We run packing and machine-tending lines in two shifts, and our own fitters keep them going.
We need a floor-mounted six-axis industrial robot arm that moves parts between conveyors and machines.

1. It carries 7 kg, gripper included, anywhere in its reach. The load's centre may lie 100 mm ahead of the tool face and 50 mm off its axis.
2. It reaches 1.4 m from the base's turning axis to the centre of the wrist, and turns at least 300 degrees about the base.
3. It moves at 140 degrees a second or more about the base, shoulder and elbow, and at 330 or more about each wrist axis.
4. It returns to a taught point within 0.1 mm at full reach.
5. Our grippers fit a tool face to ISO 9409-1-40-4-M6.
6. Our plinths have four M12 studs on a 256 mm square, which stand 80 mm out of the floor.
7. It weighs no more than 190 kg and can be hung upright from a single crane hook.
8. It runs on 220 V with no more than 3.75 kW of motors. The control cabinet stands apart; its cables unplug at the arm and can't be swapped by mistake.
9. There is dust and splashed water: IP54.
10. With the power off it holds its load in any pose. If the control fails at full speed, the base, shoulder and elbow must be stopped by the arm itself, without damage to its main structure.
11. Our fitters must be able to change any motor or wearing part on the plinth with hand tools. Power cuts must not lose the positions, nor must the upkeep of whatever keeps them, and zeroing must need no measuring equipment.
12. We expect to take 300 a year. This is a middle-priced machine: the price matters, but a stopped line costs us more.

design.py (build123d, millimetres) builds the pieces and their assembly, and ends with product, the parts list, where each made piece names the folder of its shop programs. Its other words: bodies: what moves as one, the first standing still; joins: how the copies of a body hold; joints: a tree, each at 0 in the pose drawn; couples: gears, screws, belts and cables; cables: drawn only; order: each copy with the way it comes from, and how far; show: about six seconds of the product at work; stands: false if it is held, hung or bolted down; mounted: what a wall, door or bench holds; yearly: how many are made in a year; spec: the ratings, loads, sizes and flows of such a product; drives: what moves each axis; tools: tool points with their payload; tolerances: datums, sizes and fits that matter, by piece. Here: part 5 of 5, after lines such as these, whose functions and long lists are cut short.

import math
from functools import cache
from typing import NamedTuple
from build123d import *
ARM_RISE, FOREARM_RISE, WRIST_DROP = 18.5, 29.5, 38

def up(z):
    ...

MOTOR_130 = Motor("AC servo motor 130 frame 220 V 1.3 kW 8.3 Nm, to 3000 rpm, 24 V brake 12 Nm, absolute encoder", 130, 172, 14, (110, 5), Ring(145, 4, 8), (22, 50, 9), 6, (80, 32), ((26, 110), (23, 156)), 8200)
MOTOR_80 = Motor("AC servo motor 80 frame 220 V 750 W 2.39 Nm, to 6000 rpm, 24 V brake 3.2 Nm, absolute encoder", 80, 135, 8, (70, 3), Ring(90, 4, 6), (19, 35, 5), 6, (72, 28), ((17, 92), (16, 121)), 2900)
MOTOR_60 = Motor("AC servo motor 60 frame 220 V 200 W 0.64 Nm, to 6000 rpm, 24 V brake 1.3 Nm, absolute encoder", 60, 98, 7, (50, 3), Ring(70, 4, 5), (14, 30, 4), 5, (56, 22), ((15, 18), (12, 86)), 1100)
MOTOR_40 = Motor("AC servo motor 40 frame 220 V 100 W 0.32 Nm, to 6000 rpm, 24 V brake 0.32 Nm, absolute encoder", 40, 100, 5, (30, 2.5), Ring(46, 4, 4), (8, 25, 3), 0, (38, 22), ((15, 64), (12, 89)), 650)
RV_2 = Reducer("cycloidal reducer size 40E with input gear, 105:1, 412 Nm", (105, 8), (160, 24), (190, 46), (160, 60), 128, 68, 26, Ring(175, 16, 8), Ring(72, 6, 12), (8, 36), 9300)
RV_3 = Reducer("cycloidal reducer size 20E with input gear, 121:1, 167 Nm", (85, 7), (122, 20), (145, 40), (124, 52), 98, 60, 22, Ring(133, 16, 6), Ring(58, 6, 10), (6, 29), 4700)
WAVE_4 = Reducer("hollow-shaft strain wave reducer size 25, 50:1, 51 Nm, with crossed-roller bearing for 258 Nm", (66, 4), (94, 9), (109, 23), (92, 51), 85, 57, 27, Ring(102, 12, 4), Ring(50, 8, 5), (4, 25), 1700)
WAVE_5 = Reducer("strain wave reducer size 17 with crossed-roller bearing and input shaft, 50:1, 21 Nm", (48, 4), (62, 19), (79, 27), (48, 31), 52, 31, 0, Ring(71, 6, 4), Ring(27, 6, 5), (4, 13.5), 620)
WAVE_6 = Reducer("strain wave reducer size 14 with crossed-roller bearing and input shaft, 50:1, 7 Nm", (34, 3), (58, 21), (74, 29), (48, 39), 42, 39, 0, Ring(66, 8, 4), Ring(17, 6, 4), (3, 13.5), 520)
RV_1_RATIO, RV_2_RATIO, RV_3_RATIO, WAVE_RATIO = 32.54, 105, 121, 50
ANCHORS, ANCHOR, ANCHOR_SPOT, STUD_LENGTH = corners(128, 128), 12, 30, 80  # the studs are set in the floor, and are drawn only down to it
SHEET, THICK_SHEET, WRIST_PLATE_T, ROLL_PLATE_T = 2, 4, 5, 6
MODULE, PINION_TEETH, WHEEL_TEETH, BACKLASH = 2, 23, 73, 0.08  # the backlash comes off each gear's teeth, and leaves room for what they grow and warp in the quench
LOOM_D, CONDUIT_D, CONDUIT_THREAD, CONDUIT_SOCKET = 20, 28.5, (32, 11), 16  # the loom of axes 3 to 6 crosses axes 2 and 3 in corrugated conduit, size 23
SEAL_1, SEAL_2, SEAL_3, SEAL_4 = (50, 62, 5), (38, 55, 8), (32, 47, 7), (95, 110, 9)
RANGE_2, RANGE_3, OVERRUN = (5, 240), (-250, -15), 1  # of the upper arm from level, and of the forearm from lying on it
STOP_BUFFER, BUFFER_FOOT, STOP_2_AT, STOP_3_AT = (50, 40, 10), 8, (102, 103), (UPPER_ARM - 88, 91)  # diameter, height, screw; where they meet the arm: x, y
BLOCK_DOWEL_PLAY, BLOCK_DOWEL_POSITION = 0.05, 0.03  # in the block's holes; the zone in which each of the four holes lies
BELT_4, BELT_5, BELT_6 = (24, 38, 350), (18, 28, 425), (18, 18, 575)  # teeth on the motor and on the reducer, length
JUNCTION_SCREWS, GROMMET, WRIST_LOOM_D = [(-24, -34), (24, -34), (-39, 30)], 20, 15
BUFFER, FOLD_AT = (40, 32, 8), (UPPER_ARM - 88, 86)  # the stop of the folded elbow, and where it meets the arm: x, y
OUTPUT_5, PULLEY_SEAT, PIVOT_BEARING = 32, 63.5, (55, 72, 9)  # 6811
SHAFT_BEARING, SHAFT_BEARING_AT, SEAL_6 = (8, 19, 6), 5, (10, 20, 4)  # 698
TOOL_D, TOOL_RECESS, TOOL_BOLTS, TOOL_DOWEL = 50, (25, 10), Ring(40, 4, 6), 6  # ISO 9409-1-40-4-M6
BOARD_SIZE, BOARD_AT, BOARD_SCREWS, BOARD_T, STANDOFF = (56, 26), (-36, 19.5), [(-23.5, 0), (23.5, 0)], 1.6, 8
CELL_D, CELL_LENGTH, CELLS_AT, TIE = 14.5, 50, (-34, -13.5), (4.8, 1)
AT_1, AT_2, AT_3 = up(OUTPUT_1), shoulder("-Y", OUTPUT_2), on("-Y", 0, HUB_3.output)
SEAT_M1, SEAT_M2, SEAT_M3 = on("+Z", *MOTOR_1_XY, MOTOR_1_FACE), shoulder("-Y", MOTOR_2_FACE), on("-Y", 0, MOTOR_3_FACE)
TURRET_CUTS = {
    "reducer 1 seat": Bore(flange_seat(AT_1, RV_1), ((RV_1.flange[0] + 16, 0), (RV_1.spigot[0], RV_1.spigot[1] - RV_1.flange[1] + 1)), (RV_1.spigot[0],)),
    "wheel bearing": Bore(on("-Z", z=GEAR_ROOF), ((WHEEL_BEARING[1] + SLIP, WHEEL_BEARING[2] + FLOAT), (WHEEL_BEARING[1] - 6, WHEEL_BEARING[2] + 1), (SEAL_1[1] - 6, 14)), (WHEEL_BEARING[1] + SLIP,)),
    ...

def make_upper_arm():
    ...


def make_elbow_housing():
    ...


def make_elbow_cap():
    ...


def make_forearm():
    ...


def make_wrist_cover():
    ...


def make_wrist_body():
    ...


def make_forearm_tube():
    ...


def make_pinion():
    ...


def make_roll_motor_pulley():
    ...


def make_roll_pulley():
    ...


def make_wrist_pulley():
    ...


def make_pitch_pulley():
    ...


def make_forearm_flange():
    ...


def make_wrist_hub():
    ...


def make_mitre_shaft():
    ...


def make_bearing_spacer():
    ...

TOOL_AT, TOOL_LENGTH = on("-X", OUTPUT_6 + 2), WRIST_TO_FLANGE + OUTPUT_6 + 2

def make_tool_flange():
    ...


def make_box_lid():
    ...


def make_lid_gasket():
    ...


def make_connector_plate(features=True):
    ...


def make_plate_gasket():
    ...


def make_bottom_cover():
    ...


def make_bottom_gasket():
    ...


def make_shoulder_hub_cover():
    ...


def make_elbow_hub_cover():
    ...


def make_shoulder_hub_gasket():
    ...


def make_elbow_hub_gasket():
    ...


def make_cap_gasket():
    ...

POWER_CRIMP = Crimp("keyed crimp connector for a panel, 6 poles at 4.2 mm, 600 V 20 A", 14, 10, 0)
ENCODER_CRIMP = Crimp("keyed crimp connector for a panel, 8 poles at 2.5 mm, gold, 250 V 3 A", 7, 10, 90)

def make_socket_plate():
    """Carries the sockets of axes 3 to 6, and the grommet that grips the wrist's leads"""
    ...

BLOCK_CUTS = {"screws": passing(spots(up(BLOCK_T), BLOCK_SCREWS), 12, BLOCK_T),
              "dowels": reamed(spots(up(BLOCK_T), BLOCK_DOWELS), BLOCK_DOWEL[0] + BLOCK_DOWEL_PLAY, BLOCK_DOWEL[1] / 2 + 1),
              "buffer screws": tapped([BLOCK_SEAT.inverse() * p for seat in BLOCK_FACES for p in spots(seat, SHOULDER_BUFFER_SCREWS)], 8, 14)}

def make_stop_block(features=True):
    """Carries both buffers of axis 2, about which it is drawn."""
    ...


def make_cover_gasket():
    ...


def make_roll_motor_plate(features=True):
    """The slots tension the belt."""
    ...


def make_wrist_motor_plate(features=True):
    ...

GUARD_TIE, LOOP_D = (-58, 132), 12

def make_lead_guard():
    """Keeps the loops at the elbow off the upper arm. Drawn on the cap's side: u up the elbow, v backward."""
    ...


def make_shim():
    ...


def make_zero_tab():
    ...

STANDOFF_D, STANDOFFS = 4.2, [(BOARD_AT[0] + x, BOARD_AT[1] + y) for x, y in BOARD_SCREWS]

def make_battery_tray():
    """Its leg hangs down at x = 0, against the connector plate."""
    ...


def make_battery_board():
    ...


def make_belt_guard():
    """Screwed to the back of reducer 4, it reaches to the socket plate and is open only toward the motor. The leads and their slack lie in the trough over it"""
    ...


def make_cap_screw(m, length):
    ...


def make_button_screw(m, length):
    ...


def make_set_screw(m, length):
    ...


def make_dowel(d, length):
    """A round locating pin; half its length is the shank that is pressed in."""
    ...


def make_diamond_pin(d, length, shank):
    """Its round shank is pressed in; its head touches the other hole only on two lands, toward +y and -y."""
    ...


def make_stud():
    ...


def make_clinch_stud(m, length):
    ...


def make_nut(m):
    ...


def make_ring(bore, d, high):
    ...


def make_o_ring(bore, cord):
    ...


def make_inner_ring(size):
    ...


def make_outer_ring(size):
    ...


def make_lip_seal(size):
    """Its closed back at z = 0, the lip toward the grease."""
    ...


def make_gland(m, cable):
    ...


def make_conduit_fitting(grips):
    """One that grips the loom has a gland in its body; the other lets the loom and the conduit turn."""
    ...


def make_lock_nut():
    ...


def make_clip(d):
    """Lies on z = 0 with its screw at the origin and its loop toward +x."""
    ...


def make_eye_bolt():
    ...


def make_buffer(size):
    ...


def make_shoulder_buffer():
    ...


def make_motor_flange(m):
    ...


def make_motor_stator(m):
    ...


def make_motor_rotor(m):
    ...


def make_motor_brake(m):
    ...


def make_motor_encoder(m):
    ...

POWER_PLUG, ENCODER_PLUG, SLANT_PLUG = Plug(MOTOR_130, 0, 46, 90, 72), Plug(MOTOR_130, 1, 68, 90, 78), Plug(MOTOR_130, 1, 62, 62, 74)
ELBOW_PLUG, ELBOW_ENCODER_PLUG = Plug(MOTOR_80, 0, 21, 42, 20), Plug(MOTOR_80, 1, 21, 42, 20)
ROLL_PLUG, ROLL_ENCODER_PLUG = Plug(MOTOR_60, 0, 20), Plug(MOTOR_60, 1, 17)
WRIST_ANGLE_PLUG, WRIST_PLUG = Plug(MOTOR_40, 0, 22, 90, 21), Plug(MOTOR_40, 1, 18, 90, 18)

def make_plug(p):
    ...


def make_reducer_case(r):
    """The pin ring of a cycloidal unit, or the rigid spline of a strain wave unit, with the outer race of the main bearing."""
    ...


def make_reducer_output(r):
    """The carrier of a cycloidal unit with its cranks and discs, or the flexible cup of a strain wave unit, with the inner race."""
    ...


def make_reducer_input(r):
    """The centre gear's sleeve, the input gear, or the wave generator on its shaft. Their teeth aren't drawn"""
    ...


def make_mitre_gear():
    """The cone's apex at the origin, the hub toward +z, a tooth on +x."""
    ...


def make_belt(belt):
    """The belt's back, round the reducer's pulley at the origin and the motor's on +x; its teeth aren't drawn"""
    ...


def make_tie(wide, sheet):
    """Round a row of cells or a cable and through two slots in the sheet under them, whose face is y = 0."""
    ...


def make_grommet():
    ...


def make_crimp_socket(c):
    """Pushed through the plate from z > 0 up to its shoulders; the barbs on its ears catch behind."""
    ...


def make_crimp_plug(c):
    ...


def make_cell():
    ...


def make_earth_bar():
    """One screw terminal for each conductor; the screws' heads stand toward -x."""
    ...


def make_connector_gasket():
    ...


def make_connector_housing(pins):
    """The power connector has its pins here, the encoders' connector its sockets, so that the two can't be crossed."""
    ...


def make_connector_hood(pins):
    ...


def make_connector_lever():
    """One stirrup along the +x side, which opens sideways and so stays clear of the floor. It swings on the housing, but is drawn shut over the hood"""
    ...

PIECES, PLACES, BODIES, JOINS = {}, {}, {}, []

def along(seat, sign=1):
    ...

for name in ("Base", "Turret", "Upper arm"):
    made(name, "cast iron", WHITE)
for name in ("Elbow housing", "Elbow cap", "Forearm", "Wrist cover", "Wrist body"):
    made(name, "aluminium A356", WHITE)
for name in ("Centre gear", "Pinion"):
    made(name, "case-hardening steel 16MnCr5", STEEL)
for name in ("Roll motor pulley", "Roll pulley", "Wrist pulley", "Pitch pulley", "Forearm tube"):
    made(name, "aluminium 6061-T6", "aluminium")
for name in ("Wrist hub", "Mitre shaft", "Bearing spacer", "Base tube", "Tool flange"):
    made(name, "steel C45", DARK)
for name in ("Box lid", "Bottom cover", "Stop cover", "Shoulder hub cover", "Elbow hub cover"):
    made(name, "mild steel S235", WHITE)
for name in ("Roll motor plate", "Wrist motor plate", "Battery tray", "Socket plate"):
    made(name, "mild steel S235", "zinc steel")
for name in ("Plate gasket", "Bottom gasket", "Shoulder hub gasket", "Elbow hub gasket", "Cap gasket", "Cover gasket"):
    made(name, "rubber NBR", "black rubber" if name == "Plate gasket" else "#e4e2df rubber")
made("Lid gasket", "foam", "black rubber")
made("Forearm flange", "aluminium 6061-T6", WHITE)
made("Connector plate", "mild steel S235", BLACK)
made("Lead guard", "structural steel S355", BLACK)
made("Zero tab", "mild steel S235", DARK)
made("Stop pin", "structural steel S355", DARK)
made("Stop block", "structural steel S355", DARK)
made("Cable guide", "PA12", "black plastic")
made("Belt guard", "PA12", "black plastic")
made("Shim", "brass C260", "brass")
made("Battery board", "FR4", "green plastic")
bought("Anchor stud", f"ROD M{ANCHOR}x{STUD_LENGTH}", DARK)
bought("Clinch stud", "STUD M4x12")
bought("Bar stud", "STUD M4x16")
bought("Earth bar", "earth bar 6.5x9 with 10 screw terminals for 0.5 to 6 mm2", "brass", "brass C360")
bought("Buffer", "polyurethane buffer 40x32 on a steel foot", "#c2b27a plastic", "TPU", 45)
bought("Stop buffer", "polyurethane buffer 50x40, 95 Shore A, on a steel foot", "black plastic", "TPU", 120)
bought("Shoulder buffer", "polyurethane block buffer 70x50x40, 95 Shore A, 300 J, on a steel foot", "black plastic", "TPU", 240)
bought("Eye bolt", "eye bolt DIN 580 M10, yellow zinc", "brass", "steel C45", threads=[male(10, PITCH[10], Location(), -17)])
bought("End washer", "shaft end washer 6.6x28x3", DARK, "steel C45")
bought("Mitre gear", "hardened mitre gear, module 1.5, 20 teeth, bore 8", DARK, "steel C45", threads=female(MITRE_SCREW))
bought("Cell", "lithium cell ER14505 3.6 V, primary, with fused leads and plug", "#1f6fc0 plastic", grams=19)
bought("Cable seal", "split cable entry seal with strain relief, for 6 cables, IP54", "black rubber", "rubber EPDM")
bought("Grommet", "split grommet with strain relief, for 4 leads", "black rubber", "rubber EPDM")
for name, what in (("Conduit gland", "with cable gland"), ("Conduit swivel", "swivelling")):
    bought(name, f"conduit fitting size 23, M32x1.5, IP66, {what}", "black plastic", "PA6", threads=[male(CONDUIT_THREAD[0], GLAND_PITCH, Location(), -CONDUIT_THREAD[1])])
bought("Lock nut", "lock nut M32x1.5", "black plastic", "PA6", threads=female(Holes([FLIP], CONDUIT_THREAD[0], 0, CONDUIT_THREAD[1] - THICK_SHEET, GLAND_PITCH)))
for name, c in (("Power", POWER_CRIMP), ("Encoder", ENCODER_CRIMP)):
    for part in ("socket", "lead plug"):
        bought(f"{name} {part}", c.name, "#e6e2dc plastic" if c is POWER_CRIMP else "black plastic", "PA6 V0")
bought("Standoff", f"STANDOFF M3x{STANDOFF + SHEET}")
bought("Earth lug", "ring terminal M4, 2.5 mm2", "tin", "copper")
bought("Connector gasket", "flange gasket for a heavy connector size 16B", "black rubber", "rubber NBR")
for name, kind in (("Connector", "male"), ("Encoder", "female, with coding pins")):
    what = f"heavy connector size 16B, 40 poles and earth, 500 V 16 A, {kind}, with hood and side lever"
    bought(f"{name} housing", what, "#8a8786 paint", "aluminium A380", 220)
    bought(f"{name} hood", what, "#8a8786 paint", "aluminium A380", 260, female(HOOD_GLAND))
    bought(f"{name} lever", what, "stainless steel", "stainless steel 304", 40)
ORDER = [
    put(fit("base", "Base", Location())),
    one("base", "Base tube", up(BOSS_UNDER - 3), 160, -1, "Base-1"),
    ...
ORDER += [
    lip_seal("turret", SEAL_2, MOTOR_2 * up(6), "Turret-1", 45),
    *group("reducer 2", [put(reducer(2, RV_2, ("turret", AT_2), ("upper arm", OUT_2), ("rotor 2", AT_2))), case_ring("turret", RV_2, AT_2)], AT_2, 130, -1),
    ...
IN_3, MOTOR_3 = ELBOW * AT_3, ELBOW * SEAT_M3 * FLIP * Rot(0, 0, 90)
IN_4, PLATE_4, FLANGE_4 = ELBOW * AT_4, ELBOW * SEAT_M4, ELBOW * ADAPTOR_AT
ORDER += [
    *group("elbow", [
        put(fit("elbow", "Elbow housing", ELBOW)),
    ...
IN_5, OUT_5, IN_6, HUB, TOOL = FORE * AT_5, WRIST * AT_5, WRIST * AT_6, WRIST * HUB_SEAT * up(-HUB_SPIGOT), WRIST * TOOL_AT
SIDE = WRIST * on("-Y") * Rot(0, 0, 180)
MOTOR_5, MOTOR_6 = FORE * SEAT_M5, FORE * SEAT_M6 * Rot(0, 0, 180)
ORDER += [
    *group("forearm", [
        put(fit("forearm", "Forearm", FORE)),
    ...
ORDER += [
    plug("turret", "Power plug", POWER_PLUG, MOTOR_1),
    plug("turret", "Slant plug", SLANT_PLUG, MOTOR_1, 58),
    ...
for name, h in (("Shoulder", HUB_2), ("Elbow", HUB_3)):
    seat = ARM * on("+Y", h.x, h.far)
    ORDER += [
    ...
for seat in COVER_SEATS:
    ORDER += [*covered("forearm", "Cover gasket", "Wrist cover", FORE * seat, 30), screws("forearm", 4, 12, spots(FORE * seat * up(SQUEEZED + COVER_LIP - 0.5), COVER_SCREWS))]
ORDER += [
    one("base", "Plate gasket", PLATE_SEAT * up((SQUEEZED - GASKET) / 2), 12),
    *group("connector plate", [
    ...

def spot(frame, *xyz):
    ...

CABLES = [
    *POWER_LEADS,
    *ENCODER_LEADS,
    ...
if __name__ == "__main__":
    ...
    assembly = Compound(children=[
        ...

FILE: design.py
        *[place * make_motor_flange(MOTOR_130) for place in PLACES["Motor 130 flange"]],  # Motor 130 flange
        *[place * make_motor_stator(MOTOR_130) for place in PLACES["Motor 130 stator"]],  # Motor 130 stator
        *[place * make_motor_brake(MOTOR_130) for place in PLACES["Motor 130 brake"]],  # Motor 130 brake
        *[place * make_motor_encoder(MOTOR_130) for place in PLACES["Motor 130 encoder"]],  # Motor 130 encoder
        *[place * make_motor_rotor(MOTOR_130) for place in PLACES["Motor 130 rotor"]],  # Motor 130 rotor
        PLACES["Pinion"][0] * make_pinion(),  # Pinion-1
        PLACES["End washer"][0] * make_ring(6.6, 28, 3),  # End washer-1
        PLACES["Screw M6x16"][0] * make_cap_screw(6, 16),  # Screw M6x16-1
        *[place * make_cap_screw(8, 25) for place in PLACES["Screw M8x25"]],  # Screw M8x25
        *[place * make_eye_bolt() for place in PLACES["Eye bolt"]],  # Eye bolt
        PLACES["Lip seal 38x55"][0] * make_lip_seal(SEAL_2),  # Lip seal 38x55-1
        PLACES["Reducer 2 case"][0] * make_reducer_case(RV_2),  # Reducer 2 case-1
        PLACES["Reducer 2 output"][0] * make_reducer_output(RV_2),  # Reducer 2 output-1
        PLACES["Reducer 2 input"][0] * make_reducer_input(RV_2),  # Reducer 2 input-1
        PLACES["O-ring 156x2.5"][0] * make_o_ring(156, 2.5),  # O-ring 156x2.5-1
        *[place * make_cap_screw(8, 30) for place in PLACES["Screw M8x30"]],  # Screw M8x30
        *[place * make_ring(6.2, 10, 1) for place in PLACES["Sealing washer M6"]],  # Sealing washer M6
        *[place * make_cap_screw(6, 40) for place in PLACES["Screw M6x40"]],  # Screw M6x40
        PLACES["O-ring 95x2.5"][0] * make_o_ring(95, 2.5),  # O-ring 95x2.5-1
        PLACES["Upper arm"][0] * make_upper_arm(),  # Upper arm-1
        PLACES["Diamond pin 8x16"][0] * make_diamond_pin(8, 16, 8),  # Diamond pin 8x16-1
        PLACES["Diamond pin 6x16"][0] * make_diamond_pin(6, 16, 8),  # Diamond pin 6x16-1
        PLACES["O-ring 36x2.5"][0] * make_o_ring(36, 2.5),  # O-ring 36x2.5-1
        PLACES["O-ring 32x2.5"][0] * make_o_ring(32, 2.5),  # O-ring 32x2.5-1
        PLACES["Harness clip 20"][0] * make_clip(LOOM_D),  # Harness clip 20-1
        PLACES["Screw M5x10"][0] * make_cap_screw(5, 10),  # Screw M5x10-1
        *[place * make_cap_screw(12, 35) for place in PLACES["Screw M12x35"]],  # Screw M12x35
        *[place * make_dowel(12, 28) for place in PLACES["Dowel 12x28"]],  # Dowel 12x28
        PLACES["Stop block"][0] * make_stop_block(),  # Stop block-1
        *[place * make_shoulder_buffer() for place in PLACES["Shoulder buffer"]],  # Shoulder buffer
        *[place * make_cap_screw(8, 20) for place in PLACES["Screw M8x20"]],  # Screw M8x20
        *[place * make_cap_screw(12, 100) for place in PLACES["Screw M12x100"]],  # Screw M12x100
        PLACES["Elbow housing"][0] * make_elbow_housing(),  # Elbow housing-1
        PLACES["Lip seal 32x47"][0] * make_lip_seal(SEAL_3),  # Lip seal 32x47-1
        PLACES["Reducer 3 case"][0] * make_reducer_case(RV_3),  # Reducer 3 case-1
        PLACES["Reducer 3 output"][0] * make_reducer_output(RV_3),  # Reducer 3 output-1
        PLACES["Reducer 3 input"][0] * make_reducer_input(RV_3),  # Reducer 3 input-1
        PLACES["O-ring 120x2.5"][0] * make_o_ring(120, 2.5),  # O-ring 120x2.5-1
        *[place * make_cap_screw(6, 30) for place in PLACES["Screw M6x30"]],  # Screw M6x30
        PLACES["Motor 80 flange"][0] * make_motor_flange(MOTOR_80),  # Motor 80 flange-1
        PLACES["Motor 80 stator"][0] * make_motor_stator(MOTOR_80),  # Motor 80 stator-1
        PLACES["Motor 80 brake"][0] * make_motor_brake(MOTOR_80),  # Motor 80 brake-1
        PLACES["Motor 80 encoder"][0] * make_motor_encoder(MOTOR_80),  # Motor 80 encoder-1
        PLACES["Motor 80 rotor"][0] * make_motor_rotor(MOTOR_80),  # Motor 80 rotor-1
        *[place * make_cap_screw(6, 20) for place in PLACES["Screw M6x20"]],  # Screw M6x20
        PLACES["O-ring 75x2.5"][0] * make_o_ring(75, 2.5),  # O-ring 75x2.5-1
        PLACES["Buffer"][0] * make_buffer(BUFFER),  # Buffer-1
        PLACES["Stop buffer"][0] * make_buffer(STOP_BUFFER),  # Stop buffer-1
        PLACES["Screw M10x20"][0] * make_cap_screw(10, 20),  # Screw M10x20-1
        PLACES["Reducer 4 case"][0] * make_reducer_case(WAVE_4),  # Reducer 4 case-1
        PLACES["Reducer 4 output"][0] * make_reducer_output(WAVE_4),  # Reducer 4 output-1
        PLACES["Reducer 4 input"][0] * make_reducer_input(WAVE_4),  # Reducer 4 input-1
        PLACES["O-ring 89.6x1.5"][0] * make_o_ring(89.6, 1.5),  # O-ring 89.6x1.5-1
        *[place * make_cap_screw(4, 25) for place in PLACES["Screw M4x25"]],  # Screw M4x25
        PLACES["Lip seal 95x110"][0] * make_lip_seal(SEAL_4),  # Lip seal 95x110-1
        PLACES["Belt guard"][0] * make_belt_guard(),  # Belt guard-1
        *[place * make_cap_screw(3, 8) for place in PLACES["Screw M3x8"]],  # Screw M3x8
        PLACES["Set screw M6x6"][0] * make_set_screw(6, 6),  # Set screw M6x6-1
        PLACES["O-ring 59x1.5"][0] * make_o_ring(59, 1.5),  # O-ring 59x1.5-1
        PLACES["Motor 60 flange"][0] * make_motor_flange(MOTOR_60),  # Motor 60 flange-1
        PLACES["Motor 60 stator"][0] * make_motor_stator(MOTOR_60),  # Motor 60 stator-1
        PLACES["Motor 60 brake"][0] * make_motor_brake(MOTOR_60),  # Motor 60 brake-1
        PLACES["Motor 60 encoder"][0] * make_motor_encoder(MOTOR_60),  # Motor 60 encoder-1
        PLACES["Motor 60 rotor"][0] * make_motor_rotor(MOTOR_60),  # Motor 60 rotor-1
        PLACES["Roll motor plate"][0] * make_roll_motor_plate(),  # Roll motor plate-1
        PLACES["Roll motor pulley"][0] * make_roll_motor_pulley(),  # Roll motor pulley-1
        PLACES["Set screw M4x6"][0] * make_set_screw(4, 6),  # Set screw M4x6-1
        PLACES["Belt 350"][0] * make_belt(BELT_4),  # Belt 350-1
        PLACES["Roll pulley"][0] * make_roll_pulley(),  # Roll pulley-1
        *[place * make_cap_screw(3, 20) for place in PLACES["Screw M3x20"]],  # Screw M3x20
        *[place * make_ring(5.3, 10, 1) for place in PLACES["Washer M5"]],  # Washer M5
        PLACES["Forearm flange"][0] * make_forearm_flange(),  # Forearm flange-1
        PLACES["Forearm tube"][0] * make_forearm_tube(),  # Forearm tube-1
        PLACES["Diamond pin 4x14"][0] * make_diamond_pin(4, 14, 8),  # Diamond pin 4x14-1
        PLACES["Diamond pin 4x12"][0] * make_diamond_pin(4, 12, 6),  # Diamond pin 4x12-1
        *[place * make_cap_screw(5, 20) for place in PLACES["Screw M5x20"]],  # Screw M5x20
        *[place * make_cap_screw(10, 30) for place in PLACES["Screw M10x30"]],  # Screw M10x30
        PLACES["Forearm"][0] * make_forearm(),  # Forearm-1
        PLACES["Harness clip 15"][0] * make_clip(WRIST_LOOM_D),  # Harness clip 15-1
        PLACES["Button screw M5x16"][0] * make_button_screw(5, 16),  # Button screw M5x16-1
        PLACES["Wrist body"][0] * make_wrist_body(),  # Wrist body-1
        PLACES["Diamond pin 4x10"][0] * make_diamond_pin(4, 10, 5),  # Diamond pin 4x10-1
        *[place * make_o_ring(37, 1.5) for place in PLACES["O-ring 37x1.5"]],  # O-ring 37x1.5
        PLACES["Reducer 5 case"][0] * make_reducer_case(WAVE_5),  # Reducer 5 case-1
        PLACES["Reducer 5 output"][0] * make_reducer_output(WAVE_5),  # Reducer 5 output-1
        PLACES["Reducer 5 input"][0] * make_reducer_input(WAVE_5),  # Reducer 5 input-1
        *[place * make_cap_screw(4, 16) for place in PLACES["Screw M4x16"]],  # Screw M4x16
        PLACES["Reducer 6 case"][0] * make_reducer_case(WAVE_6),  # Reducer 6 case-1
        PLACES["Reducer 6 output"][0] * make_reducer_output(WAVE_6),  # Reducer 6 output-1
        PLACES["Reducer 6 input"][0] * make_reducer_input(WAVE_6),  # Reducer 6 input-1
        PLACES["O-ring 45.6x1.5"][0] * make_o_ring(45.6, 1.5),  # O-ring 45.6x1.5-1
        *[place * make_shim() for place in PLACES["Shim"]],  # Shim
        *[place * make_mitre_gear() for place in PLACES["Mitre gear"]],  # Mitre gear
        *[place * make_set_screw(4, 8) for place in PLACES["Set screw M4x8"]],  # Set screw M4x8
        PLACES["Zero tab"][0] * make_zero_tab(),  # Zero tab-1
        *[place * make_cap_screw(4, 20) for place in PLACES["Screw M4x20"]],  # Screw M4x20
        PLACES["Tool flange"][0] * make_tool_flange(),  # Tool flange-1
        PLACES["Diamond pin 3x8"][0] * make_diamond_pin(3, 8, 3.5),  # Diamond pin 3x8-1
        *[place * make_cap_screw(4, 12) for place in PLACES["Screw M4x12"]],  # Screw M4x12
        PLACES["Wrist hub"][0] * make_wrist_hub(),  # Wrist hub-1
        PLACES["Bearing 6811 inner"][0] * make_inner_ring(PIVOT_BEARING),  # Bearing 6811 inner-1
        PLACES["Bearing 6811 outer"][0] * make_outer_ring(PIVOT_BEARING),  # Bearing 6811 outer-1
        PLACES["Mitre shaft"][0] * make_mitre_shaft(),  # Mitre shaft-1
        *[place * make_inner_ring(SHAFT_BEARING) for place in PLACES["Bearing 698 inner"]],  # Bearing 698 inner
        *[place * make_outer_ring(SHAFT_BEARING) for place in PLACES["Bearing 698 outer"]],  # Bearing 698 outer
        PLACES["Bearing spacer"][0] * make_bearing_spacer(),  # Bearing spacer-1
        PLACES["Lip seal 10x20"][0] * make_lip_seal(SEAL_6),  # Lip seal 10x20-1
        *[place * make_cap_screw(4, 30) for place in PLACES["Screw M4x30"]],  # Screw M4x30
        *[place * make_wrist_pulley() for place in PLACES["Wrist pulley"]],  # Wrist pulley
        PLACES["Pitch pulley"][0] * make_pitch_pulley(),  # Pitch pulley-1
        *[place * make_plug(WRIST_ANGLE_PLUG) for place in PLACES["Wrist angle plug"]],  # Wrist angle plug
        *[place * make_plug(WRIST_PLUG) for place in PLACES["Wrist plug"]],  # Wrist plug
        *[place * make_motor_flange(MOTOR_40) for place in PLACES["Motor 40 flange"]],  # Motor 40 flange
        *[place * make_motor_stator(MOTOR_40) for place in PLACES["Motor 40 stator"]],  # Motor 40 stator
        *[place * make_motor_brake(MOTOR_40) for place in PLACES["Motor 40 brake"]],  # Motor 40 brake
        *[place * make_motor_encoder(MOTOR_40) for place in PLACES["Motor 40 encoder"]],  # Motor 40 encoder
        *[place * make_motor_rotor(MOTOR_40) for place in PLACES["Motor 40 rotor"]],  # Motor 40 rotor
        *[place * make_wrist_motor_plate() for place in PLACES["Wrist motor plate"]],  # Wrist motor plate
        *[place * make_cap_screw(4, 10) for place in PLACES["Screw M4x10"]],  # Screw M4x10
        *[place * make_ring(4.3, 9, 0.8) for place in PLACES["Washer M4"]],  # Washer M4
        PLACES["Belt 425"][0] * make_belt(BELT_5),  # Belt 425-1
        PLACES["Belt 575"][0] * make_belt(BELT_6),  # Belt 575-1
        *[place * make_plug(POWER_PLUG) for place in PLACES["Power plug"]],  # Power plug
        PLACES["Slant plug"][0] * make_plug(SLANT_PLUG),  # Slant plug-1
        PLACES["Encoder plug"][0] * make_plug(ENCODER_PLUG),  # Encoder plug-1
        PLACES["Elbow plug"][0] * make_plug(ELBOW_PLUG),  # Elbow plug-1
        PLACES["Elbow encoder plug"][0] * make_plug(ELBOW_ENCODER_PLUG),  # Elbow encoder plug-1
        PLACES["Roll plug"][0] * make_plug(ROLL_PLUG),  # Roll plug-1
        PLACES["Roll encoder plug"][0] * make_plug(ROLL_ENCODER_PLUG),  # Roll encoder plug-1
        *[place * make_conduit_fitting(True) for place in PLACES["Conduit gland"]],  # Conduit gland
        PLACES["Socket plate"][0] * make_socket_plate(),  # Socket plate-1
        *[place * make_crimp_socket(POWER_CRIMP) for place in PLACES["Power socket"]],  # Power socket
        *[place * make_crimp_socket(ENCODER_CRIMP) for place in PLACES["Encoder socket"]],  # Encoder socket
        PLACES["Grommet"][0] * make_grommet(),  # Grommet-1
        *[place * make_crimp_plug(POWER_CRIMP) for place in PLACES["Power lead plug"]],  # Power lead plug
        *[place * make_crimp_plug(ENCODER_CRIMP) for place in PLACES["Encoder lead plug"]],  # Encoder lead plug
        PLACES["Cap gasket"][0] * make_cap_gasket(),  # Cap gasket-1
        PLACES["Elbow cap"][0] * make_elbow_cap(),  # Elbow cap-1
        PLACES["Gland M20 for 12"][0] * make_gland(20, 12),  # Gland M20 for 12-1
        PLACES["Gland M12 for 6"][0] * make_gland(12, 6),  # Gland M12 for 6-1
        PLACES["Gland M12 for 5"][0] * make_gland(12, 5),  # Gland M12 for 5-1
        *[place * make_ring(5.2, 9, 1) for place in PLACES["Sealing washer M5"]],  # Sealing washer M5
        *[place * make_cap_screw(5, 70) for place in PLACES["Screw M5x70"]],  # Screw M5x70
        PLACES["Lead guard"][0] * make_lead_guard(),  # Lead guard-1
        PLACES["Loop tie"][0] * make_tie(LOOP_D, THICK_SHEET),  # Loop tie-1
        PLACES["Shoulder hub gasket"][0] * make_shoulder_hub_gasket(),  # Shoulder hub gasket-1
        PLACES["Shoulder hub cover"][0] * make_shoulder_hub_cover(),  # Shoulder hub cover-1
        *[place * make_conduit_fitting(False) for place in PLACES["Conduit swivel"]],  # Conduit swivel
        *[place * make_lock_nut() for place in PLACES["Lock nut"]],  # Lock nut
        *[place * make_button_screw(5, 12) for place in PLACES["Button screw M5x12"]],  # Button screw M5x12
        PLACES["Elbow hub gasket"][0] * make_elbow_hub_gasket(),  # Elbow hub gasket-1
        PLACES["Elbow hub cover"][0] * make_elbow_hub_cover(),  # Elbow hub cover-1
        *[place * make_cover_gasket() for place in PLACES["Cover gasket"]],  # Cover gasket
        *[place * make_wrist_cover() for place in PLACES["Wrist cover"]],  # Wrist cover
        PLACES["Plate gasket"][0] * make_plate_gasket(),  # Plate gasket-1
        PLACES["Connector plate"][0] * make_connector_plate(),  # Connector plate-1
        *[place * make_clinch_stud(4, 12) for place in PLACES["Clinch stud"]],  # Clinch stud
        *[place * make_clinch_stud(4, 16) for place in PLACES["Bar stud"]],  # Bar stud
        PLACES["Earth bar"][0] * make_earth_bar(),  # Earth bar-1
        *[place * make_nut(4) for place in PLACES["Nut M4"]],  # Nut M4
        PLACES["Battery tray"][0] * make_battery_tray(),  # Battery tray-1
        *[place * make_ring(3, STANDOFF_D, STANDOFF + SHEET) for place in PLACES["Standoff"]],  # Standoff
        PLACES["Battery board"][0] * make_battery_board(),  # Battery board-1
        *[place * make_cell() for place in PLACES["Cell"]],  # Cell
        PLACES["Cell tie"][0] * make_tie(2 * CELL_D, SHEET),  # Cell tie-1
        *[place * make_connector_gasket() for place in PLACES["Connector gasket"]],  # Connector gasket
        PLACES["Connector housing"][0] * make_connector_housing(True),  # Connector housing-1
        PLACES["Encoder housing"][0] * make_connector_housing(False),  # Encoder housing-1
        *[place * make_cap_screw(5, 14) for place in PLACES["Screw M5x14"]],  # Screw M5x14
        PLACES["Connector hood"][0] * make_connector_hood(False),  # Connector hood-1
        PLACES["Connector lever"][0] * make_connector_lever(),  # Connector lever-1
        *[place * make_gland(25, 18) for place in PLACES["Gland M25 for 18"]],  # Gland M25 for 18
        PLACES["Encoder hood"][0] * make_connector_hood(True),  # Encoder hood-1
        PLACES["Encoder lever"][0] * make_connector_lever(),  # Encoder lever-1
        *[place * make_lid_gasket() for place in PLACES["Lid gasket"]],  # Lid gasket
        *[place * make_box_lid() for place in PLACES["Box lid"]],  # Box lid
        *[place * make_button_screw(4, 10) for place in PLACES["Button screw M4x10"]],  # Button screw M4x10
        PLACES["Bottom gasket"][0] * make_bottom_gasket(),  # Bottom gasket-1
        PLACES["Bottom cover"][0] * make_bottom_cover(),  # Bottom cover-1
        *[place * make_stud() for place in PLACES["Anchor stud"]],  # Anchor stud
        *[place * make_ring(13, 24, 2.5) for place in PLACES["Washer M12"]],  # Washer M12
        *[place * make_nut(ANCHOR) for place in PLACES["Nut M12"]],  # Nut M12
    ])


def hinge(name, on_body, moves, seat, span=None):
    return {"name": name, "type": "hinge", "on": on_body, "moves": moves, "at": tuple(seat.position), "axis": along(seat), **({"range": span} if span else {})}


def unit(follows, drive, n, ratio):
    return {"follows": follows, "drive": drive, "ratio": ratio, "between": [f"Reducer {n} input-1", f"Reducer {n} output-1"], "unit": True}


def drive(n, m, copy, rated, peak, speed, **more):
    return {"joint": f"axis {n}", "by": [f"Motor {m.frame} stator-{copy}", f"Motor {m.frame} rotor-{copy}"], "rated": rated, "peak": peak, "speed": speed, "brake": True, **more}


def held(holes):
    """Reamed holes whose places are held close, and gauged."""
    return [{"at": tuple(spot(p * up(-holes.reamed / 2))), "d": holes.d, "size": "H7", "position": BLOCK_DOWEL_POSITION} for p in holes.places]


product = {
    "name": "Six-axis industrial robot arm, 7 kg, 1.4 m",
    "yearly": 300,
    "pieces": PIECES,
    "bodies": BODIES,
    "joins": JOINS,
    "joints": [
        hinge("axis 1", "base", "turret", AT_1, [-170, 170]),
        hinge("axis 2", "turret", "upper arm", AT_2, [end - ARM_RISE for end in RANGE_2]),  # 85 back and 150 forward of upright
        hinge("axis 3", "upper arm", "elbow", IN_3, [end + ARM_RISE + FOREARM_RISE for end in RANGE_3]),  # 75 down and 160 up from square
        hinge("axis 4", "elbow", "forearm", IN_4, [-195, 195]),
        hinge("axis 5", "forearm", "wrist", IN_5, [WRIST_DROP - 130, WRIST_DROP + 130]),
        hinge("axis 6", "wrist", "flange", IN_6, [-360, 360]),
        hinge("centre gear", "turret", "centre gear", AT_1),
        hinge("rotor 1", "turret", "rotor 1", SEAT_M1),
        hinge("rotor 2", "turret", "rotor 2", AT_2),
        hinge("rotor 3", "elbow", "rotor 3", IN_3),
        hinge("input 4", "elbow", "input 4", IN_4),
        hinge("rotor 4", "elbow", "rotor 4", PLATE_4),
        hinge("input 5", "forearm", "input 5", IN_5),
        hinge("rotor 5", "forearm", "rotor 5", MOTOR_5),
        hinge("input 6", "wrist", "input 6", IN_6),
        hinge("mitre shaft", "wrist", "mitre shaft", SIDE),
        hinge("rotor 6", "forearm", "rotor 6", MOTOR_6),
    ],
    "couples": [
        unit("centre gear", "axis 1", 1, -RV_1_RATIO),
        {"follows": "rotor 1", "drive": "centre gear", "ratio": -WHEEL_TEETH / PINION_TEETH, "between": ["Pinion-1", "Centre gear-1"]},
        unit("rotor 2", "axis 2", 2, RV_2_RATIO),
        unit("rotor 3", "axis 3", 3, -RV_3_RATIO),
        unit("input 4", "axis 4", 4, -WAVE_RATIO),
        {"follows": "rotor 4", "drive": "input 4", "between": ["Roll motor pulley-1", "Roll pulley-1"], "belt": f"Belt {BELT_4[2]}-1"},
        unit("input 5", "axis 5", 5, -WAVE_RATIO),
        {"follows": "rotor 5", "drive": "input 5", "between": ["Wrist pulley-2", "Pitch pulley-1"], "belt": f"Belt {BELT_5[2]}-1"},
        unit("input 6", "axis 6", 6, -WAVE_RATIO),
        {"follows": "mitre shaft", "drive": "input 6", "ratio": 1, "between": ["Mitre gear-2", "Mitre gear-1"]},
        # The mitre shaft also turns with the wrist, so motor 6 follows axis 5 as well; its drive says so, this couple can't
        {"follows": "rotor 6", "drive": "mitre shaft", "between": ["Wrist pulley-3", "Wrist pulley-1"], "belt": f"Belt {BELT_6[2]}-1"},
    ],
    # No rating is over the reducer's, nor over motor x ratio x efficiency (0.8 cycloidal, 0.7 strain wave).
    # At these speeds the motors run at 2750, 2800, 3830, 4880, 4800 and 5000 rpm.
    "drives": [
        drive(1, MOTOR_130, 1, 490, 1225, 160),
        drive(2, MOTOR_130, 2, 412, 1029, 160),
        drive(3, MOTOR_80, 1, 167, 412, 190),
        drive(4, MOTOR_60, 1, 35, 100, 370),
        drive(5, MOTOR_40, 1, 17, 44, 370),
        drive(6, MOTOR_40, 2, 7, 23, 600, **{"with": "axis 5"}),
    ],
    "tools": [{"on": "Tool flange-1", "at": tuple(spot(TOOL * up(TOOL_LENGTH))), "payload_kg": 7}],
    "tolerances": {"Turret": {"features": held(TURRET_CUTS["stop block dowels"])}, "Stop block": {"features": held(BLOCK_CUTS["dowels"])}},
    "cables": CABLES,
    "order": ORDER,
    "show": [
        {"move": {"axis 2": 95, "axis 3": -35, "axis 5": -22}, "seconds": 1.3},
        {"move": {"axis 2": 122, "axis 3": -42, "axis 5": 0, "axis 6": 90}, "seconds": 0.8},
        {"move": {"axis 1": 60, "axis 2": 85, "axis 3": -55, "axis 4": 90, "axis 5": 90, "axis 6": -180}, "seconds": 1.3},
        {"move": {"axis 1": -115, "axis 2": 115, "axis 3": -50, "axis 4": -110, "axis 5": -20, "axis 6": 200}, "seconds": 1.7},
        {"move": {f"axis {n}": 0 for n in range(1, 7)}, "seconds": 1.5},
    ],
    "stands": False,
    "mounted": ["Base-1", *[f"Anchor stud-{k + 1}" for k in range(len(ANCHORS))]],
    "spec": {
        "grams": 160000,
        "volts": 220, "watts": 3750, "ip": 54,
        "mates": [["Tool flange-1", f"PCD {TOOL_BOLTS.circle}"], ["Tool flange-1", "M6"], ["Base-1", f"holes {2 * ANCHORS[0][0]}"]],
    },
}
